To: design
Subject: kick-off, low-profile steering servo

Racers of 1/10 electric cars need a steering servo that fits under a low body shell and keeps its aim through hard corners. We will build a low-profile digital coreless hobby servo, 10,000 a year.

**Output**
- At 8.4 V: 1.77 N m stall torque and 60° in 0.085 s.
- Travel 60° each way. It must hold 0.45 N m for a whole run.
- Play at the horn below 1°.
- The horn has a socket for the standard 25-tooth, 5.9 mm spline, 4 mm deep, an M3 centre screw, and its link 20 mm from the axis.

**Fit in the car**
- The body stands between two posts 41.5 mm apart. They leave the lowest 10 mm free for the lead.
- M3 screws on 48 x 10 mm hold it. Post holes can be 0.5 mm out of place.
- At most 60 mm long over the mounting points, 22 mm wide, and 30 mm high without the output shaft.
- At most 65 g.

**Electrical**
- 6.0 to 8.4 V from the receiver, through a three-pole plug at 2.54 mm pitch with the supply in the middle.
- Command pulse 900 to 2100 µs, neutral at 1520 µs, up to 333 Hz.
- A 10 N jerk on the lead must not reach the electrical joints.

**Environment**
Dusty tracks, with grit and carpet fluff. None of it may get into the drive.

**Cost and shop**
Factory cost should stay under 45 dollars. We are a small precision machining and gear-cutting shop. Our finest gear cutter is module 0.3, and assembly is by hand.

# The design

Heights are in mm above the servo's floor. x runs along the case, with the output at +x.

## Torque and speed from one small motor

**1. Ratio 160:1.** 60° in 0.085 s is 706°/s. The largest coreless motor that suits a 20 mm body is 16 mm across and 15 long. It gives 15 mN m at stall and 23,000 rpm at 8.4 V.
- Speed: 23,000 / 160 = 144 rpm, or 862°/s. That is 0.070 s for 60°, which leaves 0.015 s for getting up to speed. At 200:1 the free speed is 690°/s, already too slow.
- Torque: 0.015 x 160 = 2.40 N m before losses, so 1.77 N m asks for 74% efficiency. Teeth, pins and bushes therefore run in lithium EP grease with MoS2. I estimate 76 to 80%, still to be tested.

**2. Four spur stages: 9/19, 10/43, 10/43 and 10/41 teeth.** Three stages would need two wheels of about 59 teeth at module 0.3, each 18.3 mm across. Those wheels and the motor would all have to stand near the centreline, which puts the motor 31 mm from the output, or about 10 mm if the train folds back. The case has room for 21.7 mm, and at 10 mm the motor would overlap the output gear. The first three stages use module 0.3, our finest cutter. The last uses 0.4, because it carries the most. Pinions have a profile shift of 0.4 against undercut.

## Getting it under 30 mm

**3. The output gear stands beside the motor.** With all the gears on one deck above the motor, the output gear would start at 21.4 instead of 15.5. The top would then be at 32.8, over the limit. So the case has two levels: a low deck at 15.2 for the output gear and the long third pinion, and a roof at 21.1 over the motor for the small, fast gears. The third pinion reaches from the low level up to its wheel.

**4. The lower bearing sits inside the output gear.** Below the gear it would cost its own 2.5 mm of height. Inside, its centre is only 1.25 mm from the middle of the teeth.

## Teeth, pins and bearings at stall

**5. Hard steel where the load is.** The last mesh carries 1.77 N m / 7.7 mm base radius = 230 N. Flank pressure is 0.418 x √(230 x 206,000 / (5.4 x 0.62)) = 1,570 MPa. The third stage sees about 1,800 MPa. Wheels 2 and 3, the second pinion and the output gear are therefore 16MnCr5, case-hardened to 60 HRC. Pinions 1 and 3 are hardened 420 stainless. Wheel 1 carries the least, so it is drawn in titanium grade 2, without hardening or plating. The motor pinion is brass. Both are past first yield at stall, so their metals are still open (see the end).

**6. Stub teeth join pinion and wheel.** Each steel pinion's teeth are turned down at one end and pressed into a toothed hole. The torque goes through tooth flanks, not friction.

**7. Two kinds of axle.** Gears 1 and 3 turn on hardened 1.5 mm pins. On gear 3's pin the last mesh gives 230 x 2.75 x 4.9 / 7.65 = 405 N mm, or 1,220 MPa, so the pin has to be hardened. Pinion 2 would have only 0.49 mm of rim round a bore, at four times the torque of pinion 1. It is cut solid with its pin, which turns in bronze bushes.

**8. Two MR106 ball bearings, centres 7.55 mm apart.** The link pulls with 1.77 / 0.020 = 88.5 N. Added at their worst, with the link level with the middle of the free spline, mesh and link put 245 N on the lower bearing and 179 N on the upper one. The upper bearing slips on and into its seat by hand, so no press force goes through the balls.

## Knowing where the horn points

**9. The potentiometer sits on the output axis, under the deck.** A sensor geared to the side would add tooth play to the reading. Its slit blade springs into a square socket in the output gear. The sensor track covers 220°; travel uses 120°.

## A case that is also the heat sink

**10. Three milled 6061 pieces.** A stall takes 8.4 V x 4.5 A = 38 W. Holding 0.45 N m takes about (0.45 / 1.77)² x 38 = 2.5 W. A plastic case would keep that heat in. The motor stands in thermal paste, 0.1 mm from its bore. Three grooves 0.4 mm deep add about a quarter to the middle case's outer skin. Die casting would need tools, and every seat would still need machining.

**11. Deck and motor housing are one piece with the middle case.** All lower shaft seats are then cut in one clamping, which holds the centre distances and so the play. The top cover holds the upper shaft ends and the mounting ears.

**12. Dust.** An O-ring round the deck is squeezed by 0.15 of 0.8 mm, and one on the shaft by about 0.1 mm.

## Board and lead

**13. One 0.8 mm four-layer board lies across the floor.** It carries the controller, a 4 V regulator and an H-bridge. Motor terminals and sensor pins pass through it and are soldered, so no wires run between them. A polyester sheet covers the metal floor. The flat lead is bonded into a rubber strain relief, whose flange bears on the inside of the end wall.

## What the cost aim decides

The output gear starts as a metal injection moulded blank, with spline and square socket already formed. Cut from bar, both would need extra operations, since the spline ends against a journal and the socket is blind. One bush design serves four places, and one bearing size serves both seats.

## Making

- Middle case, bottom cover, top cover: milled in two set-ups each, black anodised.
- Wheels and pinions: turned and hobbed. Wheels and hollow pinions are broached or sized in the bore.
- Output gear: moulded blank, then turned, tapped, hobbed, case-hardened, ground at the bearing seats and nickel plated.
- Bushes: turned, four in phosphor bronze and the long one in brass.
- Strain relief: moulded NBR. Insulating sheet: die-cut PET.
- Control board: FR4, etched, placed and reflowed.
- Bought: motor, potentiometer, bearings, dowel pins, O-rings, screws, lead with plug.

## Assembly and service

1. Press two short bushes into the roof and the long bush into the deck, over an anvil. Press in the long pin.
2. Bond the pinion to the motor, push the motor up into its bore and screw it to the roof. Screw in the potentiometer. A peg on each allows one position only.
3. Slide the strain relief on the lead, solder the lead to the board, bond the board under the case with silicone, and solder motor and sensor.
4. Stick the sheet into the bottom cover and screw the cover on.
5. Press the steel pinions into their wheels and the lower bearing into the output gear. Fit the output gear, gear 3, the short pin and gear 1. Gear 2 goes last, because it overlaps both neighbours.
6. Grease, then add the upper bearing and both O-rings.
7. Press two bushes into the top cover, screw it on, and set neutral.

Four screws open the gear train for service. The assembly is laid out in that open state, with the cover beside it. The servo may take load only with the cover on.

## Check against the brief

- Stall torque 1.77 N m: to be tested. It needs friction below about 0.11.
- 60° in 0.085 s: to be tested; free speed leaves 0.015 s.
- Travel 60° each way: met by sensor and gears. There is no mechanical stop, so firmware must set the limits.
- Holding 0.45 N m: to be tested for heat.
- Play below 1°: to be tested; estimate 0.7°.
- Horn: met; 4.2 mm of the 25-tooth, 5.9 mm spline stands free for the 4 mm socket, with an M3 thread.
- Between posts: met, 41.0 mm over the metal; the squeezed deck seal may bulge by up to 0.16 mm more on each side, which makes 41.3 of the 41.5 mm. The lead leaves at a height of 2.5 mm, within the free 10 mm: met. Length 54.5 of 60, width 20.0 of 22, height 26.9 of 30 mm: met.
- Post holes 0.5 mm out: met; 4.4 mm holes on 48 x 10 mm leave an M3 screw 0.7 mm each way.
- Mass: met, 55 g of the 65 allowed.
- Plug: met, three poles at 2.54 mm with the supply in the middle. Supply range and command pulse: to be tested with the firmware, which is separate work.
- 10 N on the lead: to be tested.
- Dust: not met yet, and to be tested once every seam is sealed. The seam of the bottom cover has a spigot but no seal; it needs a gasket or a bead of sealant, which isn't in the model yet. The servo isn't waterproof.
- 10,000 a year: to be tested in a pilot run.
- Cost: not costed; parts and shop hours have to be added up against the 45 dollars. The moulded blank, shared bushes and bearings, and uncoated titanium wheel serve it, though the lower bearing and that wheel have to change (see below).

Still open before release: the closed case bears a full stall for seconds only, so firmware must cut the power back, and that firmware is no part of this design. Wheel 1 and the brass motor pinion are just past first yield at stall, by estimate; both need a stronger metal, such as hardened steel, and their flank pressure worked out again. At 245 N the lower bearing is above the usual static rating of an MR106, about 220 N, so its balls may dent the races in a stall. It must give way to a larger bearing, with a wider pocket in the output gear, and that is then to be tested.

design.py (build123d, millimetres) builds the pieces and their assembly, and ends with product, the parts list, where each made piece names the folder of its shop programs. Its other words: bodies: what moves as one, the first standing still; joins: how the copies of a body hold; joints: a tree, each at 0 in the pose drawn; couples: gears, screws, belts and cables; cables: drawn only; order: each copy with the way it comes from, and how far; show: about six seconds of the product at work; beside: lies by the product; part_of: the larger machine; yearly: how many are made in a year; spec: the ratings, loads, sizes and flows of such a product; drives: what moves each axis. Part 1 of 2:

FILE: design.py
import math
from collections import namedtuple

from build123d import *


# Case
LENGTH, WIDTH, HEIGHT, CORNER = 41, 20, 26.3, 2
SCREW_X, SCREW_Y = 18.2, 7.7
CASE_THREAD, CASE_PITCH, CASE_CLEAR = 2, 0.4, 2.1  # M2
SEAM_BREAK, LEAD_IN, WIDE_LEAD_IN, SLIP, SPIGOT_PLAY = 0.1, 0.2, 0.3, 0.03, 0.05
ROOM_CORNER = 3.2

# Bottom cover; each room is (half length, half width, x + y of its slanted corners)
BOTTOM_H, FLOOR = 4.5, 0.8
RECESS, RECESS_H, RECESS_CORNER = 4.25, 1.5, 2
BOARD_ROOM, FLOOR_ROOM = (19.7, 9.2, 23.6), (19.7, 8.6, 21.6)
NOTCH_W, NOTCH_Z, FLANGE_POCKET = 5.6, 1, (2, 9.4, 0.8)  # the pocket's length, width and corner
SHEET_T, SHEET_GAP = 0.2, 0.4

# Middle case
MIDDLE_H = 9.7
GROOVES, GROOVE_W, GROOVE_DEPTH, GROOVE_PITCH = 3, 1, 0.4, 2.3
SPIGOT_H = 0.5
CASE_ROOM, ROOM_START, THROAT = (19.1, 8.6, 22.8), -3.6, 10
MOTOR_BORE = 16.2

# Gear deck and motor housing, which are the top of the middle case
DECK_STEP, DECK_INSET, DECK_CHAMFER = 1, 0.75, 0.15
SCREW_MOUTH, SCREW_MOUTH_H = 2.2, 0.5
HOUSING_X, HOUSING_R, HOUSING_H, HOUSING_SIDE, HOUSING_END = -10.7, 9.1, 6.9, 8.9, -18.4
ROOF, WINDOW_W, WINDOW_R = 1, 9, 10
DECK_T, PINION_ROOM, SHOULDER_D, BOSS_D = 2, 5.4, 7, 5.99  # 6 g6 for the MR106
PILOT_HOLE, PEG_HOLE, MOTOR_SINK = 4.02, 1.7, 0.1
SEAL_CORD = 0.8

# Top cover, from the face that bears on the deck
RIM_H, TOP_CHAMFER, CROWN_D, CROWN_H, CROWN_CHAMFER = 0.35, 1.5, 12.4, 0.6, 0.3
DECK_ROOM, DECK_ROOM_H = (19.55, 9.1, 23.8), 6.2
WHEEL_ROOM, WHEEL_GAP, GEAR_POCKET_END = (19.55, 9.1, 22), 0.2, -5
RIM_PLAY, END_PLAY, THRUST_BOSS_D, THRUST_BOSS_H = 0.02, 0.1, 3.2, 0.3
COVER_SEAT_D = 10.01  # 10 G6, a slip fit for the MR106
GLAND_D, GLAND_H, SHAFT_HOLE = 7.4, 0.75, 6.2
SCREW_SEAT_H, SCREW_NOTCH_R = 7.3, 1.7
EAR_SPAN, EAR_Z, EAR_T = 54.5, 2.3, 2.5
EAR_HOLES, EAR_HOLE, EAR_SLOT = (48, 10), 4.4, 3  # standard servo mount, 48 x 10

# Gears
Stage = namedtuple("Stage", "module pinion wheel")
Bush = namedtuple("Bush", "seat flange_d flange_t depth bore")
STAGE_1 = Stage(0.3, 9, 19)
STAGE_2, STAGE_3, STAGE_4 = Stage(0.3, 10, 43), Stage(0.3, 10, 43), Stage(0.4, 10, 41)
PINION_SHIFT, PINION_ADDENDUM = 0.4, 1.3
PRESSURE_ANGLE, BACKLASH, DEDENDUM = 20, 0.01, 1.25
FIRST_FACE, SECOND_FACE, THIRD_FACE, OUTPUT_FACE = 1.5, 1.2, 1.7, 5.4
MOTOR_PINION_L, FIRST_PINION_L, SECOND_PINION_L, THIRD_PINION_L = 1.8, 1.6, 1.9, 5.85
STUB_TIGHT, TOOTH_BREAK = 0.02, 0.1
PIN_D, SHORT_PIN, LONG_PIN, PIN_CHAMFER = 1.5, 5, 12, 0.15
SLIP_BORE, PRESS_BORE, SPINDLE_FOOT = 1.52, 1.48, 0.95
SHORT_BUSH, LONG_BUSH = Bush(2, 2.4, 0.2, 1, SLIP_BORE), Bush(2.5, 3.2, 0.25, 2.2, PRESS_BORE)
BUSH_TIGHT, BUSH_FLOOR, BUSH_VENT = 0.02, 0.2, 0.8
OUTPUT_X, MOTOR_X = 10.7, -11
GEAR_3_ANGLE, GEAR_2_ANGLE = 182, 191.5  # each axis as seen from the next slower one

# Output gear
OUTPUT_GAP, HUB_D, HUB_H, HUB_FILLET, JOURNAL_H = 0.3, 6.8, 7.75, 0.5, 11.1
OUTPUT_CHAMFER = 0.2
JOURNAL_D = 5.99  # 6 g6: the MR106 slips on by hand
SPLINE_D, SPLINE_TEETH, SPLINE_L, SPLINE_CHAMFER = 5.9, 25, 4.5, 0.4  # standard 25T servo spline, for a horn's socket 4 deep
SPLINE_MODULE, SPLINE_SHIFT, SPLINE_ANGLE, DRAFT = 0.25, -0.6, 30, 0.25
HORN_THREAD, HORN_PITCH, HORN_DEPTH, HORN_DRILL_DEPTH = 3, 0.5, 5.5, 7  # M3 horn screw
BEARING_POCKET, SEAT_D, RELIEF_D, RELIEF_H = 2.7, 9.99, 8.8, 0.3  # 10 N6 for the MR106
SOCKET, SOCKET_DEPTH, SOCKET_DRILL_DEPTH = 2.5, 2, 3

# Bought units
BEARING_BORE, BEARING_D, BEARING_W, INNER_RING_D, OUTER_RING_BORE = 6, 10, 2.5, 7.1, 9  # MR106
CAGE_RING, CAGE_SUNK, BALL_SUNK = (7.7, 8.4), 0.2, 0.6
MOTOR_D, MOTOR_L, MOTOR_EDGE = 16, 15, 0.3
MOTOR_NOSE_D, MOTOR_NOSE_H, MOTOR_SHAFT, MOTOR_SHAFT_L, SHAFT_FLAT = 4, 0.9, 1.5, 2.8, 0.15
PEG_D, PEG_H, PEG_X = 1.6, 0.8, 6  # the index pegs of motor and potentiometer
MOTOR_PCD, MOTOR_ANGLE, MOTOR_THREAD, MOTOR_PITCH, MOTOR_CLEAR = 11, 237, 1.6, 0.35, 1.7
MOTOR_FACE_T, MOTOR_CAN_T, MOTOR_CAP_T, MAGNET_D, MAGNET_L, COIL_T = 2, 0.8, 1.5, 12.4, 9, 0.6
TERMINAL_D, TERMINAL_L, TERMINAL_Y, TERMINAL_HOLE = 0.8, 2.6, 5.5, 1.1
POT_D, POT_H, POT_EAR_Y, POT_EAR_W, POT_EAR_T, POT_EAR_HOLE = 10, 4.5, 6.8, 3.4, 1.2, 1.8
POT_PILOT_D, POT_PILOT_H, POT_SHAFT, POT_BLADE, POT_SLIT = 4, 0.9, 3, (2.54, 2.4), (0.6, 4)
POT_LUG, TAG_X, TAG_PITCH, TAG_L, TAG_D = (7.8, 5.2), 7, 1.8, 6.3, 0.6
MICRO_HEAD_D, MICRO_HEAD_H, BOTTOM_SCREW_L, TOP_SCREW_L = 3, 0.6, 8, 12  # JCIS 10-70 pan head
MOTOR_SCREW_HEAD, MOTOR_SCREW_L = 2.4, 2.5  # JCIS 10-70 countersunk head, lower than that of ISO 2009
POT_THREAD, POT_PITCH, POT_SCREW_L, POT_SCREW_HEAD = 1.6, 0.35, 3, (3.2, 1.3)  # ISO 7045

# Board, lead and strain relief
BOARD_T, BOARD_PLAY, BOARD_GAP, BOARD_END = 0.8, 0.1, 0.15, -18.2
LEAD_PAD_X, LEAD_PITCH, LEAD_HOLE, SENSOR_HOLE = -14.5, 1.9, 1, 0.9
CORE_D = 1.4
RELIEF_W, RELIEF_OUT, RELIEF_TAPER, RELIEF_TOP, RELIEF_ROUND = 6.2, 1.3, 10, 4, 0.35
RELIEF_IN, RELIEF_FLANGE_W, RELIEF_SQUEEZE = 1.2, 7.6, (0.2, 0.3)
PLUG, PLUG_PITCH = (14, 7.9, 2.6), 2.54  # JR servo plug
PLUG_X = -56
COVER_AT, LOOSE_SCREW_AT, LOOSE_SCREW_PITCH = (-83, 0), (-56, 9), 5

# Levels
Z_DECK = BOTTOM_H + MIDDLE_H
Z_DECK_TOP = Z_DECK + DECK_STEP
Z_CEILING = Z_DECK_TOP - DECK_T
Z_BOARD = BOTTOM_H - SPIGOT_H - BOARD_T
Z_LEDGE = Z_BOARD - BOARD_PLAY
Z_LEAD = Z_BOARD - CORE_D / 2
Z_ROOF = Z_DECK + HOUSING_H
Z_MOTOR = Z_ROOF - ROOF
Z_GEARS = Z_ROOF + SHORT_BUSH.flange_t
Z_WHEEL_2 = Z_GEARS + SECOND_PINION_L
Z_GEAR_3 = Z_DECK_TOP + LONG_BUSH.flange_t
Z_WHEEL_3 = Z_GEAR_3 + THIRD_PINION_L
Z_OUTPUT = Z_DECK_TOP + OUTPUT_GAP
Z_LOWER_BEARING = Z_OUTPUT + BEARING_POCKET - BEARING_W
Z_BOSS = Z_LOWER_BEARING + BEARING_W
Z_UPPER_BEARING = Z_OUTPUT + HUB_H
Z_SHORT_PIN, Z_LONG_PIN = Z_GEARS - SHORT_BUSH.depth, Z_GEAR_3 - LONG_BUSH.depth
Z_PIN_TOP = Z_SHORT_PIN + SHORT_PIN
OUTPUT_H = JOURNAL_H + SPLINE_L
COVER_H = HEIGHT - Z_DECK_TOP
CASE_SCREWS = [(i * SCREW_X, j * SCREW_Y) for i, j in ((-1, -1), (1, -1), (1, 1), (-1, 1))]
GROOVE_Z = [BOTTOM_H + MIDDLE_H / 2 + (k - (GROOVES - 1) / 2) * GROOVE_PITCH for k in range(GROOVES)]
ON_BASE = (Align.CENTER, Align.CENTER, Align.MIN)
UNDER_TOP = (Align.CENTER, Align.CENTER, Align.MAX)


def polar(radius, degrees, centre=(0, 0)):
    return (centre[0] + radius * math.cos(math.radians(degrees)), centre[1] + radius * math.sin(math.radians(degrees)))


def direction(start, end):
    return math.degrees(math.atan2(end[1] - start[1], end[0] - start[0]))


def ratio(stage):
    return stage.wheel / stage.pinion


def centre_distance(stage):
    return stage.module * ((stage.wheel + stage.pinion) / 2 + PINION_SHIFT)


def wheel_d(stage):
    return stage.module * (stage.wheel + 2)


def pinion_d(stage):
    return stage.module * (stage.pinion + 2 * PINION_ADDENDUM)


def stub_d(stage):
    """A pinion's teeth are turned down to its pitch circle where they enter the wheel."""
    return stage.module * stage.pinion


def meshing(stage, wheel_at, wheel_turn, pinion_at):
    """How far a pinion is turned so that its teeth stand in the gaps of its wheel."""
    line = direction(wheel_at, pinion_at)
    return (line + 180 + 180 / stage.pinion + (line - wheel_turn) * ratio(stage)) % (360 / stage.pinion)


# Axes: gear 1 closes the triangle between the motor and gear 2
OUTPUT_AT, MOTOR_AT = (OUTPUT_X, 0), (MOTOR_X, 0)
GEAR_3_AT = polar(centre_distance(STAGE_4), GEAR_3_ANGLE, OUTPUT_AT)
GEAR_2_AT = polar(centre_distance(STAGE_3), GEAR_2_ANGLE, GEAR_3_AT)
BASE, FIRST, SECOND = math.dist(MOTOR_AT, GEAR_2_AT), centre_distance(STAGE_1), centre_distance(STAGE_2)
APEX = math.degrees(math.acos((BASE**2 + FIRST**2 - SECOND**2) / (2 * BASE * FIRST)))
GEAR_1_AT = polar(FIRST, direction(MOTOR_AT, GEAR_2_AT) + APEX, MOTOR_AT)
GEAR_3_TURN = meshing(STAGE_4, OUTPUT_AT, 0, GEAR_3_AT)
GEAR_2_TURN = meshing(STAGE_3, GEAR_3_AT, GEAR_3_TURN, GEAR_2_AT)
GEAR_1_TURN = meshing(STAGE_2, GEAR_2_AT, GEAR_2_TURN, GEAR_1_AT)
MOTOR_TURN = meshing(STAGE_1, GEAR_1_AT, GEAR_1_TURN, MOTOR_AT)
MOTOR_HOLES = [polar(MOTOR_PCD / 2, MOTOR_ANGLE + turn) for turn in (0, 180)]
MOTOR_SCREWS = [(MOTOR_X + x, y) for x, y in MOTOR_HOLES]
POT_SCREWS = [(OUTPUT_X, side * POT_EAR_Y) for side in (-1, 1)]
TERMINALS = [(MOTOR_X, side * TERMINAL_Y) for side in (1, -1)]
SENSOR_PADS = [(OUTPUT_X + TAG_X, k * TAG_PITCH) for k in (-1, 0, 1)]
LEAD_PADS = [(LEAD_PAD_X, k * LEAD_PITCH) for k in (1, 0, -1)]
MOTOR_PEG, POT_PEG = (MOTOR_X + PEG_X, 0), (OUTPUT_X + PEG_X, 0)
ROOF_GEARS = (GEAR_1_AT, GEAR_2_AT)


def toothed(module, teeth, tip_d, shift=0, angle=PRESSURE_ANGLE):
    """Section of an involute gear with a tooth on +x."""
    pressure = math.radians(angle)
    pitch, tip = module * teeth / 2, tip_d / 2
    base, root = pitch * math.cos(pressure), pitch + module * (shift - DEDENDUM)
    thickness = module * (math.pi / 2 + 2 * shift * math.tan(pressure)) - BACKLASH

    def half(radius):
        roll = math.acos(min(base / radius, 1))
        return math.degrees(thickness / (2 * pitch) + math.tan(pressure) - pressure - math.tan(roll) + roll)

    foot, step = max(base, root), 360 / teeth
    radii = (foot, (foot + tip) / 2, tip)
    with BuildSketch(mode=Mode.PRIVATE) as section:
        with BuildLine():
            for k in range(teeth):
                middle = k * step
                for side in (-1, 1):
                    ThreePointArc(*[polar(r, middle + side * half(r)) for r in radii])
                    if root < foot:
                        Line(polar(root, middle + side * half(foot)), polar(foot, middle + side * half(foot)))
                ThreePointArc(*[polar(tip, middle + side * half(tip)) for side in (-1, 0, 1)])
                ThreePointArc(*[polar(root, middle + turn) for turn in (half(foot), step / 2, step - half(foot))])
        make_face()
    return section.sketch


def wheel_section(stage):
    return toothed(stage.module, stage.wheel, wheel_d(stage))


def stub_section(stage):
    """The toothed hole of a wheel: the stubs of its pinion bite in at their tips."""
    return toothed(stage.module, stage.pinion, stub_d(stage) - STUB_TIGHT, PINION_SHIFT)


def room_corners(size, grow=0):
    x, y, corner = size[0] + grow, size[1] + grow, size[2] + grow * math.sqrt(2)
    half = [(x, x - corner), (x, corner - x), (corner - y, y), (y - corner, y)]
    return half + [(-u, -v) for u, v in half]


def room(size, grow=0):
    """An oblong whose corners are cut off to leave metal round the case screws."""
    with BuildSketch(mode=Mode.PRIVATE) as outline:
        Polygon(*room_corners(size, grow), align=None)
        fillet(outline.vertices(), ROOM_CORNER + grow)
    return outline.sketch


def sensor_room():
    """The part of the middle case's room that lies beside the motor."""
    with BuildSketch(mode=Mode.PRIVATE) as outline:
        add(room(CASE_ROOM))
        with Locations((ROOM_START, 0)):
            Rectangle(LENGTH, WIDTH, align=(Align.MIN, Align.CENTER), mode=Mode.INTERSECT)
        fillet(outline.vertices().group_by(Axis.X)[0], ROOM_CORNER)
    return outline.sketch


def footprint(inset=0):
    with BuildSketch(mode=Mode.PRIVATE) as outline:
        RectangleRounded(LENGTH - 2 * inset, WIDTH - 2 * inset, CORNER - inset)
    return outline.sketch


def turned(*points):
    """Half section (radius, z) of a round piece, in the plane XZ."""
    with BuildSketch(Plane.XZ, mode=Mode.PRIVATE) as section:
        Polygon(*points, align=None)
    return section.sketch


def level(z):
    return Plane.XY.offset(z)


def lead_in(place, z, diameter, size, opens=1):
    """The chamfer at the mouth of a hole that opens upward (1) or downward (-1) at z, to be cut away."""
    with BuildPart(mode=Mode.PRIVATE) as cone:
        with Locations(Plane((*place, z), z_dir=(0, 0, -opens))):
            Cone(diameter / 2 + size, diameter / 2, size, align=ON_BASE)
    return cone.part


def flange_pocket():
    """The strain relief's flange lies here, against the inside of the end wall."""
    with BuildSketch(mode=Mode.PRIVATE) as pocket:
        with Locations((-BOARD_ROOM[0], 0)):
            RectangleRounded(*FLANGE_POCKET, align=(Align.MIN, Align.CENTER))
    return pocket.sketch


def make_bottom_cover():
    with BuildPart() as cover:
        extrude(footprint(), BOTTOM_H)
        chamfer(cover.edges().group_by(Axis.Z)[-1], SEAM_BREAK)
        extrude(level(Z_LEDGE) * room(BOARD_ROOM), BOTTOM_H, mode=Mode.SUBTRACT)
        extrude(level(FLOOR) * room(FLOOR_ROOM), BOTTOM_H, mode=Mode.SUBTRACT)
        with BuildSketch():
            with GridLocations(LENGTH, WIDTH, 2, 2):
                RectangleRounded(2 * RECESS, 2 * RECESS, RECESS_CORNER)
        extrude(amount=RECESS_H, mode=Mode.SUBTRACT)
        with Locations((-LENGTH / 2, 0, NOTCH_Z)):
            Box(2 * CORNER, NOTCH_W, BOTTOM_H, align=ON_BASE, mode=Mode.SUBTRACT)
        extrude(level(NOTCH_Z) * flange_pocket(), BOTTOM_H, mode=Mode.SUBTRACT)
        with BuildSketch(Plane.YZ.offset(-LENGTH / 2)):
            with Locations((0, BOTTOM_H)):
                Trapezoid(NOTCH_W + 2 * WIDE_LEAD_IN, WIDE_LEAD_IN, 45, rotation=180, align=(Align.CENTER, Align.MIN))
        extrude(amount=CORNER, mode=Mode.SUBTRACT)
        with Locations(*CASE_SCREWS):
            Hole(CASE_CLEAR / 2)
    return cover.part


def case_opening():
    with BuildSketch(mode=Mode.PRIVATE) as opening:
        add(sensor_room())
        with Locations(MOTOR_AT):
            Circle(MOTOR_BORE / 2)
            Rectangle(-MOTOR_X, THROAT, align=(Align.MIN, Align.CENTER))
    return opening.sketch


def housing_outline():
    with BuildSketch(mode=Mode.PRIVATE) as outline:
        with Locations((HOUSING_X, 0)):
            Circle(HOUSING_R)
        with Locations((HOUSING_END, 0)):
            Rectangle(LENGTH, 2 * HOUSING_SIDE, align=(Align.MIN, Align.CENTER), mode=Mode.INTERSECT)
    return outline.sketch


WINDOW_AT = (HOUSING_END - math.sqrt(WINDOW_R**2 - (WINDOW_W / 2) ** 2), 0)


def make_middle_case():
    """Finned wall, gear deck and motor housing in one piece; its levels count from the servo's floor."""
    with BuildPart() as case:
        extrude(level(BOTTOM_H) * footprint(), MIDDLE_H)
        chamfer(case.edges().filter_by(Plane.XY), SEAM_BREAK)
        with BuildSketch(*[level(z) for z in GROOVE_Z]):
            add(footprint(-1))
            add(footprint(GROOVE_DEPTH), mode=Mode.SUBTRACT)
        extrude(amount=GROOVE_W / 2, both=True, mode=Mode.SUBTRACT)
        # the spigot centres the bottom cover and is the board's seat; the deck centres the top cover
        extrude(level(BOTTOM_H) * room(BOARD_ROOM, -SPIGOT_PLAY), SPIGOT_H, dir=(0, 0, -1))
        chamfer(case.edges().group_by(Axis.Z)[0], LEAD_IN)
        extrude(level(Z_DECK) * footprint(DECK_INSET), DECK_STEP)
        chamfer(case.edges().group_by(Axis.Z)[-1], DECK_CHAMFER)
        # boss and shoulder for the lower bearing
        with Locations((*OUTPUT_AT, Z_DECK_TOP)):
            Cylinder(SHOULDER_D / 2, Z_LOWER_BEARING - Z_DECK_TOP, align=ON_BASE)
            Cylinder(BOSS_D / 2, Z_BOSS - Z_DECK_TOP, align=ON_BASE)
        chamfer(case.edges().group_by(Axis.Z)[-1], LEAD_IN)
        # motor housing, with room for the third pinion and a window at its end
        extrude(level(Z_DECK_TOP) * housing_outline(), Z_ROOF - Z_DECK_TOP)
        with Locations((*GEAR_3_AT, Z_DECK_TOP)):
            Cylinder(PINION_ROOM / 2, HOUSING_H, align=ON_BASE, mode=Mode.SUBTRACT)
        with Locations((*WINDOW_AT, Z_DECK_TOP)):
            Cylinder(WINDOW_R, Z_MOTOR - Z_DECK_TOP, align=ON_BASE, mode=Mode.SUBTRACT)
        # rooms, from below
        extrude(room(CASE_ROOM), BOTTOM_H, mode=Mode.SUBTRACT)
        extrude(case_opening(), Z_CEILING, mode=Mode.SUBTRACT)
        with Locations(MOTOR_AT):
            Cylinder(MOTOR_BORE / 2, Z_MOTOR, align=ON_BASE, mode=Mode.SUBTRACT)
            Cylinder(MOTOR_BORE / 2 + LEAD_IN, BOTTOM_H, align=ON_BASE, mode=Mode.SUBTRACT)
        add(lead_in(MOTOR_AT, BOTTOM_H, MOTOR_BORE, LEAD_IN, -1), mode=Mode.SUBTRACT)
        # a pilot centres motor and potentiometer, and a peg lets each seat one way round only
        with Locations(MOTOR_AT, OUTPUT_AT):
            Hole(PILOT_HOLE / 2)
        add([lead_in(place, z, PILOT_HOLE, LEAD_IN, -1) for place, z in ((MOTOR_AT, Z_MOTOR), (OUTPUT_AT, Z_CEILING))], mode=Mode.SUBTRACT)
        with Locations(MOTOR_PEG, POT_PEG):
            Hole(PEG_HOLE / 2)
        for places, z, size in ((ROOF_GEARS, Z_ROOF, SHORT_BUSH), ([GEAR_3_AT], Z_DECK_TOP, LONG_BUSH)):
            with Locations(*[(*place, z) for place in places]):
                CounterSinkHole(size.seat / 2, size.seat / 2 + SEAM_BREAK, DECK_T, 90)
        with Locations(*[(x, y, Z_ROOF) for x, y in MOTOR_SCREWS]):
            CounterSinkHole(MOTOR_CLEAR / 2, MOTOR_SCREW_HEAD / 2 + MOTOR_SINK, ROOF, 90)
        with Locations(*POT_SCREWS):
            Hole(POT_THREAD / 2)
        with Locations(*[(*place, Z_DECK_TOP) for place in CASE_SCREWS]):
            CounterBoreHole(CASE_THREAD / 2, SCREW_MOUTH / 2, SCREW_MOUTH_H)
    return case.part


def motor_end_room():
    with BuildSketch(mode=Mode.PRIVATE) as outline:
        add(room(WHEEL_ROOM))
        with Locations((GEAR_POCKET_END, 0)):
            Rectangle(LENGTH, WIDTH, align=(Align.MAX, Align.CENTER), mode=Mode.INTERSECT)
        fillet(outline.vertices().group_by(Axis.X)[-1], ROOM_CORNER)
    return outline.sketch


def gear_pocket():
    """The top cover's room for gear 1 and wheel 2."""
    with BuildSketch(mode=Mode.PRIVATE) as pocket:
        add(motor_end_room())
        with Locations(GEAR_2_AT):
            Circle(wheel_d(STAGE_2) / 2 + WHEEL_GAP)
    return pocket.sketch


THRUST_FACE_H = Z_WHEEL_3 + THIRD_FACE + END_PLAY - Z_DECK_TOP
WHEEL_ROOM_H = THRUST_FACE_H + THRUST_BOSS_H
COVER_BUSH_H = Z_WHEEL_2 + SECOND_FACE + END_PLAY - Z_DECK_TOP
GEAR_POCKET_H = COVER_BUSH_H + SHORT_BUSH.flange_t
BUSH_SEAT_H = COVER_BUSH_H + SHORT_BUSH.depth + BUSH_FLOOR + END_PLAY
PIN_SEAT_H = Z_LONG_PIN + LONG_PIN + 2 * END_PLAY - Z_DECK_TOP
BEARING_SEAT_H = Z_UPPER_BEARING + BEARING_W + END_PLAY - Z_DECK_TOP


def ear_plate():
    with BuildSketch(mode=Mode.PRIVATE) as plate:
        RectangleRounded(EAR_SPAN, WIDTH, CORNER)
    return plate.sketch


def make_top_cover():
    with BuildPart() as cover:
        extrude(level(-RIM_H) * footprint(), RIM_H + COVER_H)
        chamfer(cover.edges().group_by(Axis.Z)[-1], TOP_CHAMFER)
        with Locations((OUTPUT_X, 0, COVER_H)):
            Cylinder(CROWN_D / 2, CROWN_H, align=ON_BASE)
        chamfer(cover.edges().group_by(Axis.Z)[-1], CROWN_CHAMFER)
        with BuildSketch(level(EAR_Z)):
            add(ear_plate())
            with GridLocations(*EAR_HOLES, 2, 2):
                Circle(EAR_HOLE / 2, mode=Mode.SUBTRACT)
            with GridLocations(EAR_SPAN, EAR_HOLES[1], 2, 2):
                Rectangle(EAR_SPAN - EAR_HOLES[0], EAR_SLOT, mode=Mode.SUBTRACT)
        extrude(amount=EAR_T)
        with BuildSketch(level(SCREW_SEAT_H)):
            with GridLocations(2 * (SCREW_X + CORNER), 2 * (SCREW_Y + CORNER), 2, 2):
                RectangleRounded(2 * (CORNER + SCREW_NOTCH_R), 2 * (CORNER + SCREW_NOTCH_R), SCREW_NOTCH_R)
        extrude(amount=COVER_H, mode=Mode.SUBTRACT)
        # the rim goes round the deck and squeezes the case seal
        extrude(footprint(DECK_INSET - RIM_PLAY), RIM_H, dir=(0, 0, -1), mode=Mode.SUBTRACT)
        extrude(room(DECK_ROOM), DECK_ROOM_H, mode=Mode.SUBTRACT)
        extrude(room(WHEEL_ROOM), WHEEL_ROOM_H, mode=Mode.SUBTRACT)
        # gear 3 has this boss above its hub, and gears 1 and 2 the flanges of two bushes: no teeth reach the ceiling
        with Locations((*GEAR_3_AT, THRUST_FACE_H)):
            Cylinder(THRUST_BOSS_D / 2, THRUST_BOSS_H, align=ON_BASE)
        extrude(gear_pocket(), GEAR_POCKET_H, mode=Mode.SUBTRACT)
        with Locations(*ROOF_GEARS):
            Cylinder(SHORT_BUSH.seat / 2, BUSH_SEAT_H, align=ON_BASE, mode=Mode.SUBTRACT)
        add([lead_in(place, GEAR_POCKET_H, SHORT_BUSH.seat, SEAM_BREAK, -1) for place in ROOF_GEARS], mode=Mode.SUBTRACT)
        with Locations(GEAR_3_AT):
            Cylinder(SLIP_BORE / 2, PIN_SEAT_H, align=ON_BASE, mode=Mode.SUBTRACT)
        add(lead_in(GEAR_3_AT, THRUST_FACE_H, SLIP_BORE, LEAD_IN, -1), mode=Mode.SUBTRACT)
        # the bearing enters first and the long pin next, so the cover is lined up when the short ends reach their bushes
        with Locations(OUTPUT_AT):
            Cylinder(COVER_SEAT_D / 2, BEARING_SEAT_H, align=ON_BASE, mode=Mode.SUBTRACT)
            Cylinder(GLAND_D / 2, BEARING_SEAT_H + GLAND_H, align=ON_BASE, mode=Mode.SUBTRACT)
            Hole(SHAFT_HOLE / 2)
        add(lead_in(OUTPUT_AT, WHEEL_ROOM_H, COVER_SEAT_D, WIDE_LEAD_IN, -1), mode=Mode.SUBTRACT)
        add(lead_in(OUTPUT_AT, BEARING_SEAT_H, GLAND_D, LEAD_IN, -1), mode=Mode.SUBTRACT)
        with Locations(*CASE_SCREWS):
            Hole(CASE_CLEAR / 2)
    return cover.part


def pinion(stage, length, stub=0):
    """Full teeth from z = 0 to length, and stub teeth above them for the wheel."""
    tip, neck, top = pinion_d(stage) / 2, stub_d(stage) / 2, length + stub
    upper = [(tip, length), (neck, length), (neck, top - TOOTH_BREAK), (neck - TOOTH_BREAK, top)] if stub else [(tip, top)]
    with BuildPart(mode=Mode.PRIVATE) as teeth:
        revolve(turned((0, 0), (tip, 0), *upper, (0, top)), Axis.Z)
        extrude(toothed(stage.module, stage.pinion, 2 * tip + 0.02, PINION_SHIFT), top, mode=Mode.INTERSECT)
    return teeth.part


def bored_pinion(stage, length, stub):
    with BuildPart() as gear:
        add(pinion(stage, length, stub))
        Hole(SLIP_BORE / 2)
    return gear.part


def shaft_hole():
    """A slip fit on the motor's shaft, whose flat carries the torque."""
    with BuildSketch(mode=Mode.PRIVATE) as hole:
        Circle(SLIP_BORE / 2)
        with Locations((SLIP_BORE / 2 - SHAFT_FLAT, 0)):
            Rectangle(SLIP_BORE, SLIP_BORE, align=(Align.MIN, Align.CENTER), mode=Mode.SUBTRACT)
    return hole.sketch


def make_motor_pinion():
    with BuildPart() as gear:
        add(pinion(STAGE_1, MOTOR_PINION_L))
        extrude(shaft_hole(), MOTOR_PINION_L, mode=Mode.SUBTRACT)
    return gear.part


def make_first_pinion():
    return bored_pinion(STAGE_2, FIRST_PINION_L, FIRST_FACE)


def make_second_pinion():
    """Cut solid on its pin, since a bore would leave too thin a rim under these teeth; the pin's two ends turn in bushes."""
    with BuildPart() as gear:
        with Locations((0, 0, -SPINDLE_FOOT)):
            Cylinder(PIN_D / 2, SPINDLE_FOOT + Z_PIN_TOP - Z_GEARS, align=ON_BASE)
        chamfer(gear.edges().filter_by(GeomType.CIRCLE), TOOTH_BREAK)
        add(pinion(STAGE_3, SECOND_PINION_L, SECOND_FACE))
    return gear.part


def make_third_pinion():
    return bored_pinion(STAGE_4, THIRD_PINION_L, THIRD_FACE)


def wheel(stage, face, next_stage):
    with BuildPart() as gear:
        extrude(wheel_section(stage), face)
        extrude(stub_section(next_stage), face, mode=Mode.SUBTRACT)
    return gear.part


def make_first_wheel():
    return wheel(STAGE_1, FIRST_FACE, STAGE_2)


def make_second_wheel():
    return wheel(STAGE_2, SECOND_FACE, STAGE_3)


def make_third_wheel():
    return wheel(STAGE_3, THIRD_FACE, STAGE_4)


def make_output_gear():
    hub, journal, spline, seat = HUB_D / 2, JOURNAL_D / 2, SPLINE_D / 2, SEAT_D / 2
    socket_z = BEARING_POCKET + RELIEF_H
    tip = wheel_d(STAGE_4) / 2
    with BuildPart() as gear:
        extrude(wheel_section(STAGE_4), OUTPUT_FACE)
        revolve(turned((tip - OUTPUT_CHAMFER, OUTPUT_FACE), (tip + OUTPUT_CHAMFER, OUTPUT_FACE - 2 * OUTPUT_CHAMFER), (tip + OUTPUT_CHAMFER, OUTPUT_FACE)), Axis.Z, mode=Mode.SUBTRACT)
        revolve(turned((0, OUTPUT_FACE), (hub + (HUB_H - OUTPUT_FACE) * math.tan(math.radians(DRAFT)), OUTPUT_FACE), (hub, HUB_H), (journal, HUB_H), (journal, JOURNAL_H), (0, JOURNAL_H)), Axis.Z)
        fillet(gear.faces().filter_by(Plane.XY).filter_by_position(Axis.Z, OUTPUT_FACE - 0.01, OUTPUT_FACE + 0.01)[0].inner_wires()[0].edges(), HUB_FILLET)
        with BuildSketch(level(JOURNAL_H)):
            add(toothed(SPLINE_MODULE, SPLINE_TEETH, SPLINE_D, SPLINE_SHIFT, SPLINE_ANGLE))
        extrude(amount=SPLINE_L, taper=DRAFT)
        revolve(turned((spline - SPLINE_CHAMFER, OUTPUT_H), (spline + SPLINE_CHAMFER, OUTPUT_H - 2 * SPLINE_CHAMFER), (spline + SPLINE_CHAMFER, OUTPUT_H)), Axis.Z, mode=Mode.SUBTRACT)
        # seat of the lower bearing, and the square socket that turns the sensor
        revolve(turned((0, 0), (seat + LEAD_IN, 0), (seat, LEAD_IN), (seat, BEARING_POCKET), (RELIEF_D / 2, BEARING_POCKET), (RELIEF_D / 2, socket_z), (0, socket_z)), Axis.Z, mode=Mode.SUBTRACT)
        with Locations((0, 0, socket_z)):
            Box(SOCKET, SOCKET, SOCKET_DEPTH, align=ON_BASE, mode=Mode.SUBTRACT)
            Cylinder(SOCKET / 2, SOCKET_DRILL_DEPTH, align=ON_BASE, mode=Mode.SUBTRACT)
        with BuildSketch(level(socket_z)):
            Rectangle(SOCKET + 2 * WIDE_LEAD_IN, SOCKET + 2 * WIDE_LEAD_IN)
        extrude(amount=WIDE_LEAD_IN, taper=45, mode=Mode.SUBTRACT)
        with Locations((0, 0, OUTPUT_H)):
            CounterSinkHole(HORN_THREAD / 2, HORN_THREAD / 2 + LEAD_IN, HORN_DEPTH, 90)
            Hole((HORN_THREAD - HORN_PITCH) / 2, HORN_DRILL_DEPTH)
    return gear.part


def bush(size):
    """The flange stops the bush in its seat and is the gear's thrust face, on z = 0; the pin stops on the vented floor."""
    with BuildPart() as cup:
        Cylinder((size.seat + BUSH_TIGHT) / 2, size.depth + BUSH_FLOOR, align=UNDER_TOP)
        chamfer(cup.edges().group_by(Axis.Z)[0], TOOTH_BREAK)
        Cylinder(size.flange_d / 2, size.flange_t, align=UNDER_TOP)
        CounterSinkHole(size.bore / 2, size.bore / 2 + PIN_CHAMFER, size.depth, 90)
        Hole(BUSH_VENT / 2)
    return cup.part


def make_short_bush():
    """Its flange lies inside the root circle of the pinions, clear of the wheel that meshes there."""
    return bush(SHORT_BUSH)


def make_long_bush():
    return bush(LONG_BUSH)


def board_outline():
    with BuildSketch(mode=Mode.PRIVATE) as outline:
        add(room(BOARD_ROOM, -BOARD_GAP))
        with Locations((BOARD_END, 0)):
            Rectangle(LENGTH, WIDTH, align=(Align.MIN, Align.CENTER), mode=Mode.INTERSECT)
    return outline.sketch


def make_control_board():
    with BuildPart() as board:
        extrude(board_outline(), BOARD_T)
        for places, diameter in ((TERMINALS, TERMINAL_HOLE), (SENSOR_PADS, SENSOR_HOLE), (LEAD_PADS, LEAD_HOLE)):
            with Locations(*places):
                Hole(diameter / 2)
    return board.part


def make_insulating_sheet():
    with BuildPart() as sheet:
        extrude(room(FLOOR_ROOM, -SHEET_GAP), SHEET_T)
    return sheet.part


def make_strain_relief():
    """Its neck is larger than the notch, so the case squeezes it on the lead, and its flange takes the lead's pull. The origin lies on the lead's axis, in the case's outer face."""
    wall, low = LENGTH / 2 - BOARD_ROOM[0], NOTCH_Z - Z_LEAD
    with BuildPart() as relief:
        for start, amount, width, top, taper in ((0, -RELIEF_OUT, RELIEF_W, RELIEF_TOP, RELIEF_TAPER), (0, wall, NOTCH_W + RELIEF_SQUEEZE[0], BOTTOM_H + RELIEF_SQUEEZE[1], 0), (wall, RELIEF_IN, RELIEF_FLANGE_W, BOTTOM_H - SPIGOT_H, 0)):
            with BuildSketch(Plane.YZ.offset(start)):
                with Locations((0, low)):
                    Rectangle(width, top - NOTCH_Z, align=(Align.CENTER, Align.MIN))
            extrude(amount=amount, taper=taper)
            if taper:
                fillet(relief.edges() - relief.edges().group_by(Axis.X)[-1], RELIEF_ROUND)
        with BuildSketch(Plane.YZ):
            SlotOverall(3 * CORE_D, CORE_D)
        extrude(amount=CORNER, both=True, mode=Mode.SUBTRACT)
    return relief.part


def pilot_and_peg(diameter, height):
    with BuildPart(mode=Mode.PRIVATE) as studs:
        Cylinder(diameter / 2, height, align=ON_BASE)
        with Locations((PEG_X, 0)):
            Cylinder(PEG_D / 2, PEG_H, align=ON_BASE)
        chamfer(studs.edges().filter_by(GeomType.CIRCLE).filter_by_position(Axis.Z, PEG_H / 2, 2 * height), LEAD_IN)
    return studs.part


def make_motor_can():
    """Can, inner magnet and brush cap; the front face lies on z = 0."""
    bore, inside, floor = MOTOR_SHAFT / 2 + SLIP, MOTOR_D / 2 - MOTOR_CAN_T, MOTOR_CAP_T - MOTOR_L
    magnet_end = -MOTOR_FACE_T - MAGNET_L
    with BuildPart() as can:
        Cylinder(MOTOR_D / 2, MOTOR_L, align=UNDER_TOP)
        fillet(can.edges().filter_by(GeomType.CIRCLE), MOTOR_EDGE)
        add(pilot_and_peg(MOTOR_NOSE_D, MOTOR_NOSE_H))
        revolve(turned((0, MOTOR_NOSE_H), (bore, MOTOR_NOSE_H), (bore, magnet_end), (MAGNET_D / 2, magnet_end), (MAGNET_D / 2, -MOTOR_FACE_T - 0.5), (inside, -MOTOR_FACE_T - 0.5), (inside, floor), (0, floor)), Axis.Z, mode=Mode.SUBTRACT)
        with Locations(*MOTOR_HOLES):
            Hole(MOTOR_THREAD / 2, MOTOR_FACE_T + 0.1)
        with Locations(*[(0, y, -MOTOR_L) for _, y in TERMINALS]):
            Cylinder(TERMINAL_D / 2, TERMINAL_L, align=UNDER_TOP)
        chamfer(can.edges().group_by(Axis.Z)[0], LEAD_IN)
    return can.part


def make_motor_rotor():
    """Shaft, commutator and bell winding; the pinion stops at the end of the shaft's flat."""
    shaft, coil, gap = MOTOR_SHAFT / 2, MAGNET_D / 2 + 0.2, 0.3
    disc, rim, floor = -MOTOR_FACE_T - MAGNET_L - gap, -MOTOR_FACE_T - 1, MOTOR_CAP_T - MOTOR_L
    with BuildPart() as rotor:
        revolve(turned((0, floor), (shaft, floor), (shaft, floor + gap), (2 * shaft, floor + gap), (2 * shaft, disc - COIL_T), (coil + COIL_T, disc - COIL_T), (coil + COIL_T, rim), (coil, rim), (coil, disc), (shaft, disc), (shaft, MOTOR_SHAFT_L), (0, MOTOR_SHAFT_L)), Axis.Z)
        chamfer(rotor.edges().group_by(Axis.Z)[-1], LEAD_IN)
        with Locations((shaft - SHAFT_FLAT, 0, MOTOR_SHAFT_L)):
            Box(MOTOR_SHAFT, MOTOR_SHAFT, MOTOR_PINION_L, align=(Align.MIN, Align.CENTER, Align.MAX), mode=Mode.SUBTRACT)
    return rotor.part


def make_sensor_body():
    """Its three stiff pins reach down through the board."""
    with BuildPart() as body:
        Cylinder(POT_D / 2, POT_H, align=UNDER_TOP)
        Box(*POT_LUG, POT_H, align=(Align.MIN, Align.CENTER, Align.MAX))
        add(pilot_and_peg(POT_PILOT_D, POT_PILOT_H))
        with BuildSketch(level(-POT_EAR_T)):
            SlotCenterToCenter(2 * POT_EAR_Y, POT_EAR_W, rotation=90)
            with GridLocations(0, 2 * POT_EAR_Y, 1, 2):
                Circle(POT_EAR_HOLE / 2, mode=Mode.SUBTRACT)
        extrude(amount=POT_EAR_T)
        with Locations(*[(TAG_X, y, -POT_H) for _, y in SENSOR_PADS]):
            Cylinder(TAG_D / 2, TAG_L, align=UNDER_TOP)
        chamfer(body.edges().group_by(Axis.Z)[0], LEAD_IN)
        with Locations((0, 0, POT_PILOT_H)):
            Hole(POT_SHAFT / 2 + SLIP, POT_H)
    return body.part


def make_sensor_shaft():
    """The slit blade springs into the output gear's socket, and turns with it without play."""
    neck = Z_OUTPUT + BEARING_POCKET + RELIEF_H - Z_CEILING - LEAD_IN
    with BuildPart() as shaft:
        with Locations((0, 0, POT_PILOT_H - POT_H)):
            Cylinder(POT_SHAFT / 2, neck + POT_H - POT_PILOT_H, align=ON_BASE)
        with BuildSketch(level(neck)):
            Circle(POT_SHAFT / 2)
            Rectangle(*POT_BLADE, mode=Mode.INTERSECT)
        extrude(amount=SOCKET_DEPTH)
        chamfer(shaft.edges().group_by(Axis.Z)[-1], LEAD_IN)
        with Locations((0, 0, neck + SOCKET_DEPTH)):
            Box(POT_SLIT[0], POT_SHAFT, POT_SLIT[1], align=UNDER_TOP, mode=Mode.SUBTRACT)
    return shaft.part


def make_bearing_inner():
    with BuildPart() as ring:
        Cylinder(INNER_RING_D / 2, BEARING_W, align=ON_BASE)
        Hole(BEARING_BORE / 2)
        chamfer(ring.edges().filter_by(GeomType.CIRCLE).group_by(SortBy.RADIUS)[0], 0.1)
    return ring.part


def make_bearing_outer():
    """Outer ring, with the balls as a sunken band and their cage as a ring on it."""
    bands = ((BEARING_D, OUTER_RING_BORE, 0), (OUTER_RING_BORE, INNER_RING_D + 2 * SLIP, BALL_SUNK), (CAGE_RING[1], CAGE_RING[0], CAGE_SUNK))
    with BuildPart() as ring:
        for outside, inside, sunk in bands:
            with BuildSketch(level(sunk)):
                Circle(outside / 2)
                Circle(inside / 2, mode=Mode.SUBTRACT)
            extrude(amount=BEARING_W - 2 * sunk)
        chamfer(ring.edges().filter_by(GeomType.CIRCLE).group_by(SortBy.RADIUS)[-1], 0.15)
    return ring.part


def make_gear_pin(length):
    with BuildPart() as pin:
        Cylinder(PIN_D / 2, length, align=ON_BASE)
        chamfer(pin.edges().filter_by(GeomType.CIRCLE), PIN_CHAMFER)
    return pin.part


def make_shaft_seal():
    with BuildPart() as ring:
        Torus((BEARING_BORE + SEAL_CORD) / 2 - SLIP, SEAL_CORD / 2)
    return ring.part


def make_case_seal():
    path = footprint(DECK_INSET - SEAL_CORD / 2 + SLIP).wire()
    with BuildPart() as ring:
        with BuildSketch(Plane(path @ 0, z_dir=path % 0)):
            Circle(SEAL_CORD / 2)
        sweep(path=path)
    return ring.part


def cross_recess(size):
    with BuildSketch(mode=Mode.PRIVATE) as cross:
        for turn in (0, 90):
            Rectangle(size, size / 4, rotation=turn)
    return cross.sketch


def make_pan_screw(d, length, head_d, head_h):
    with BuildPart() as screw:
        Cylinder(d / 2, length, align=UNDER_TOP)
        chamfer(screw.edges().group_by(Axis.Z)[0], d / 10)
        Cylinder(head_d / 2, head_h, align=ON_BASE)
        fillet(screw.edges().group_by(Axis.Z)[-1], head_h * 0.7)
        extrude(level(head_h) * cross_recess(0.6 * head_d), 0.9 * head_h, dir=(0, 0, -1), mode=Mode.SUBTRACT)
    return screw.part


def make_motor_screw():
    shank, head = MOTOR_THREAD / 2, MOTOR_SCREW_HEAD / 2
    with BuildPart() as screw:
        revolve(turned((0, -MOTOR_SCREW_L), (shank, -MOTOR_SCREW_L), (shank, shank - head), (head, 0), (0, 0)), Axis.Z)
        chamfer(screw.edges().group_by(Axis.Z)[0], MOTOR_THREAD / 10)
        extrude(cross_recess(1.2 * head), 0.5, dir=(0, 0, -1), mode=Mode.SUBTRACT)
    return screw.part


def make_plug():
    """The lead enters at x = 0; the two long edges on top are bevelled as a key."""
    length, width, height = PLUG
    with BuildPart() as plug:
        Box(length, width, height, align=(Align.MAX, Align.CENTER, Align.MIN))
        chamfer(plug.edges().filter_by(Axis.X).group_by(Axis.Z)[-1], 0.6)
        with Locations(*[(-length, k * PLUG_PITCH, height / 2) for k in (-1, 0, 1)]):
            Box(length, 1, 1, mode=Mode.SUBTRACT)
        with Locations(*[(-0.6 * length, k * PLUG_PITCH, height) for k in (-1, 0, 1)]):
            Box(3, 1.2, 0.8, mode=Mode.SUBTRACT)
    return plug.part


def at(place, z, turn=0):
    return Location((*place, z), (0, 0, turn))

if __name__ == "__main__":
    upside_down = Location((0, 0, 0), (180, 0, 0))
    short_bush, cover_place = make_short_bush(), at(COVER_AT, RIM_H, 90)
    inner_ring, outer_ring, motor_screw = make_bearing_inner(), make_bearing_outer(), make_motor_screw()
    bottom_screw = make_pan_screw(CASE_THREAD, BOTTOM_SCREW_L, MICRO_HEAD_D, MICRO_HEAD_H)
    top_screw = make_pan_screw(CASE_THREAD, TOP_SCREW_L, MICRO_HEAD_D, MICRO_HEAD_H)
    sensor_screw = make_pan_screw(POT_THREAD, POT_SCREW_L, *POT_SCREW_HEAD)
    lying = Location((0, 0, MICRO_HEAD_D / 2), (math.degrees(math.acos((MICRO_HEAD_D - CASE_THREAD) / 2 / TOP_SCREW_L)), 0, 0))
    assembly = Compound(children=[
        at((0, 0), 0) * make_bottom_cover(),  # Bottom cover-1
        at((0, 0), 0) * make_middle_case(),  # Middle case-1
        at((0, 0), Z_DECK + SEAL_CORD / 2) * make_case_seal(),  # Case seal-1
        *[at(place, RECESS_H) * upside_down * bottom_screw for place in CASE_SCREWS],  # Bottom screw
        at((0, 0), FLOOR) * make_insulating_sheet(),  # Insulating sheet-1
        at((0, 0), Z_BOARD) * make_control_board(),  # Control board-1
        at((-LENGTH / 2, 0), Z_LEAD) * make_strain_relief(),  # Strain relief-1
        at((PLUG_X, 0), 0) * make_plug(),  # Plug-1
        at(MOTOR_AT, Z_MOTOR) * make_motor_can(),  # Motor can-1
        at(MOTOR_AT, Z_MOTOR, MOTOR_TURN) * make_motor_rotor(),  # Motor rotor-1
        *[at(place, Z_ROOF - MOTOR_SINK) * motor_screw for place in MOTOR_SCREWS],  # Motor screw
        at(MOTOR_AT, Z_MOTOR + MOTOR_SHAFT_L - MOTOR_PINION_L, MOTOR_TURN) * make_motor_pinion(),  # Motor pinion-1
        at(OUTPUT_AT, Z_CEILING) * make_sensor_body(),  # Potentiometer body-1
        at(OUTPUT_AT, Z_CEILING) * make_sensor_shaft(),  # Potentiometer shaft-1
        *[at(place, Z_CEILING - POT_EAR_T) * upside_down * sensor_screw for place in POT_SCREWS],  # Potentiometer screw
        *[at(place, Z_GEARS) * short_bush for place in ROOF_GEARS],  # Short bush
        at(GEAR_3_AT, Z_GEAR_3) * make_long_bush(),  # Long bush-1
        at(GEAR_1_AT, Z_SHORT_PIN) * make_gear_pin(SHORT_PIN),  # Short pin-1
        at(GEAR_3_AT, Z_LONG_PIN) * make_gear_pin(LONG_PIN),  # Long pin-1
        at(GEAR_1_AT, Z_GEARS, GEAR_1_TURN) * make_first_wheel(),  # First wheel-1
        at(GEAR_1_AT, Z_GEARS + FIRST_FACE + FIRST_PINION_L, GEAR_1_TURN) * upside_down * make_first_pinion(),  # First pinion-1
        at(GEAR_2_AT, Z_WHEEL_2, GEAR_2_TURN) * make_second_wheel(),  # Second wheel-1
        at(GEAR_2_AT, Z_GEARS, GEAR_2_TURN) * make_second_pinion(),  # Second pinion-1
        at(GEAR_3_AT, Z_WHEEL_3, GEAR_3_TURN) * make_third_wheel(),  # Third wheel-1
        at(GEAR_3_AT, Z_GEAR_3, GEAR_3_TURN) * make_third_pinion(),  # Third pinion-1
        at(OUTPUT_AT, Z_OUTPUT) * make_output_gear(),  # Output gear-1
        *[at(OUTPUT_AT, z) * inner_ring for z in (Z_LOWER_BEARING, Z_UPPER_BEARING)],  # Bearing inner ring
        *[at(OUTPUT_AT, z) * outer_ring for z in (Z_LOWER_BEARING, Z_UPPER_BEARING)],  # Bearing outer ring
        at(OUTPUT_AT, Z_UPPER_BEARING + BEARING_W + SEAL_CORD / 2) * make_shaft_seal(),  # Shaft seal-1
        cover_place * make_top_cover(),  # Top cover-1
        *[cover_place * at(place, COVER_BUSH_H) * upside_down * short_bush for place in ROOF_GEARS],  # Short bush
        *[at((LOOSE_SCREW_AT[0], LOOSE_SCREW_AT[1] + k * LOOSE_SCREW_PITCH), 0, 90) * lying * top_screw for k in range(len(CASE_SCREWS))],  # Top screw
    ])

UP, DOWN, BACK = [0, 0, 1], [0, 0, -1], [-1, 0, 0]
MOTOR = "coreless DC motor 16 x 15, shaft 1.5 with flat, index peg, solder pins, 8.4 V, 23000 rpm, 15 mN m and 4.5 A at stall"
SENSOR = "servo potentiometer 10 mm, 5k linear, track 220 deg, no end stop, slit blade drive, index peg, long board pins"
BEARING = "ball bearing MR106, 6 x 10 x 2.5, clearance MC5"
VOLTS, STALL_TORQUE, SPEED, TRAVEL = 8.4, 1.77, 706, 60  # 18 kg cm, 0.085 s for 60 degrees
RATED_TORQUE, STALL_AMPS = 0.45, 4.5


def male(d, pitch, start, end):
    return [{"male": True, "d": d, "pitch": pitch, "from": [0, 0, -start], "to": [0, 0, -end]}]


def female(d, pitch, places, start, end):
    return [{"male": False, "d": d, "pitch": pitch, "from": [*place, start], "to": [*place, end]} for place in places]


def copies(name, count):
    return [f"{name}-{k + 1}" for k in range(count)]


def hinge(name, place, z, **more):
    return {"name": name, "type": "hinge", "on": "frame", "moves": name, "at": [*place, z], "axis": UP, **more}


def put(*names, way=UP, travel=20):
    return {"put": list(names), "from": way, "travel": travel}


def lead_core(k):
    """One of the three cores, from its hole in the board to the plug."""
    return {"d": CORE_D, "finish": "black plastic", "through": [
        ["frame", [LEAD_PAD_X, k * LEAD_PITCH, Z_LEAD], BACK],
        ["frame", [BOARD_END, k * CORE_D, Z_LEAD], BACK],
        ["frame", [-LENGTH / 2 - 2 * RELIEF_OUT, k * CORE_D, Z_LEAD], BACK],
        ["frame", [PLUG_X + 8, k * CORE_D, Z_LEAD], BACK],
        ["frame", [PLUG_X, k * PLUG_PITCH, PLUG[2] / 2], BACK]]}


CASE_BUSHES, COVER_BUSHES = ["Short bush-1", "Short bush-2", "Long bush-1"], ["Short bush-3", "Short bush-4"]

product = {
    "name": "Low-profile digital coreless servo",
    "yearly": 10000,
    "part_of": "radio-controlled model car",
    "pieces": {
        "Bottom cover": {"folder": "bottom_cover", "material": "aluminium 6061-T6", "finish": "black anodised"},
        "Middle case": {"folder": "middle_case", "material": "aluminium 6061-T6", "finish": "black anodised", "threads": female(CASE_THREAD, CASE_PITCH, CASE_SCREWS, BOTTOM_H, Z_DECK_TOP) + female(POT_THREAD, POT_PITCH, POT_SCREWS, Z_CEILING, Z_DECK_TOP)},
        "Top cover": {"folder": "top_cover", "material": "aluminium 6061-T6", "finish": "black anodised"},
        "Short bush": {"folder": "short_bush", "material": "phosphor bronze", "finish": "bronze"},
        "Long bush": {"folder": "long_bush", "material": "brass C360", "finish": "brass"},
        "Motor pinion": {"folder": "motor_pinion", "material": "brass C360", "finish": "brass"},
        "First pinion": {"folder": "first_pinion", "material": "stainless steel 420", "finish": "steel"},
        "Second pinion": {"folder": "second_pinion", "material": "case-hardening steel 16MnCr5", "finish": "nickel"},
        "Third pinion": {"folder": "third_pinion", "material": "stainless steel 420", "finish": "steel"},
        "First wheel": {"folder": "first_wheel", "material": "titanium grade 2", "finish": "titanium"},
        "Second wheel": {"folder": "second_wheel", "material": "case-hardening steel 16MnCr5", "finish": "nickel"},
        "Third wheel": {"folder": "third_wheel", "material": "case-hardening steel 16MnCr5", "finish": "nickel"},
        "Output gear": {"folder": "output_gear", "material": "case-hardening steel 16MnCr5", "finish": "nickel"},
        "Control board": {"folder": "control_board", "material": "FR4", "finish": "green"},
        "Insulating sheet": {"folder": "insulating_sheet", "material": "PET", "finish": "white plastic"},
        "Strain relief": {"folder": "strain_relief", "material": "rubber NBR", "finish": "black rubber"},
        "Motor can": {"bought": MOTOR, "material": "steel, nickel plated", "finish": "nickel", "grams": 14, "threads": female(MOTOR_THREAD, MOTOR_PITCH, MOTOR_HOLES, 0, -MOTOR_FACE_T - 0.1)},
        "Motor rotor": {"bought": MOTOR, "material": "copper and steel", "finish": "copper", "grams": 2},
        "Potentiometer body": {"bought": SENSOR, "material": "plastic", "finish": "black plastic", "grams": 0.9},
        "Potentiometer shaft": {"bought": SENSOR, "material": "brass", "finish": "brass", "grams": 0.5},
        "Bearing inner ring": {"bought": BEARING, "material": "bearing steel", "finish": "steel", "grams": 0.2},
        "Bearing outer ring": {"bought": BEARING, "material": "bearing steel", "finish": "steel", "grams": 0.35},
        "Short pin": {"bought": "hardened dowel pin 1.5 m6 x 5, ISO 8734", "material": "hardened steel, 60 HRC", "finish": "ground steel", "grams": 0.07},
        "Long pin": {"bought": "hardened dowel pin 1.5 m6 x 12, ISO 8734", "material": "hardened steel, 60 HRC", "finish": "ground steel", "grams": 0.17},
        "Shaft seal": {"bought": "O-ring 5.8 x 0.8, NBR 70", "material": "rubber NBR", "finish": "black rubber", "grams": 0.02},
        "Case seal": {"bought": "O-ring 35 x 0.8, NBR 70", "material": "rubber NBR", "finish": "black rubber", "grams": 0.07},
        "Bottom screw": {"bought": "micro pan head screw M2 x 8, cross recess, JCIS 10-70", "material": "steel", "finish": "blackened steel", "grams": 0.2, "threads": male(CASE_THREAD, CASE_PITCH, 0, BOTTOM_SCREW_L)},
        "Top screw": {"bought": "micro pan head screw M2 x 12, cross recess, JCIS 10-70", "material": "steel", "finish": "blackened steel", "grams": 0.27, "threads": male(CASE_THREAD, CASE_PITCH, 0, TOP_SCREW_L)},
        "Motor screw": {"bought": "micro countersunk screw M1.6 x 2.5, cross recess, JCIS 10-70", "material": "steel", "finish": "brass", "grams": 0.04, "threads": male(MOTOR_THREAD, MOTOR_PITCH, 0.5, MOTOR_SCREW_L)},
        "Potentiometer screw": {"bought": "ISO7045 M1.6x3"},
        "Plug": {"bought": "JR servo plug, 3 poles at 2.54, crimped on a 22 AWG lead", "material": "plastic", "finish": "black plastic", "grams": 1.5},
    },
    "bodies": {
        "frame": ["Middle case-1"],
        "output": ["Output gear-1", "Potentiometer shaft-1", "Bearing outer ring-1", "Bearing inner ring-2", "Bearing outer ring-2", "Shaft seal-1"],
        "gear 3": ["Third wheel-1", "Third pinion-1"],
        "gear 2": ["Second wheel-1", "Second pinion-1"],
        "gear 1": ["First wheel-1", "First pinion-1"],
        "rotor": ["Motor rotor-1", "Motor pinion-1"],
    },
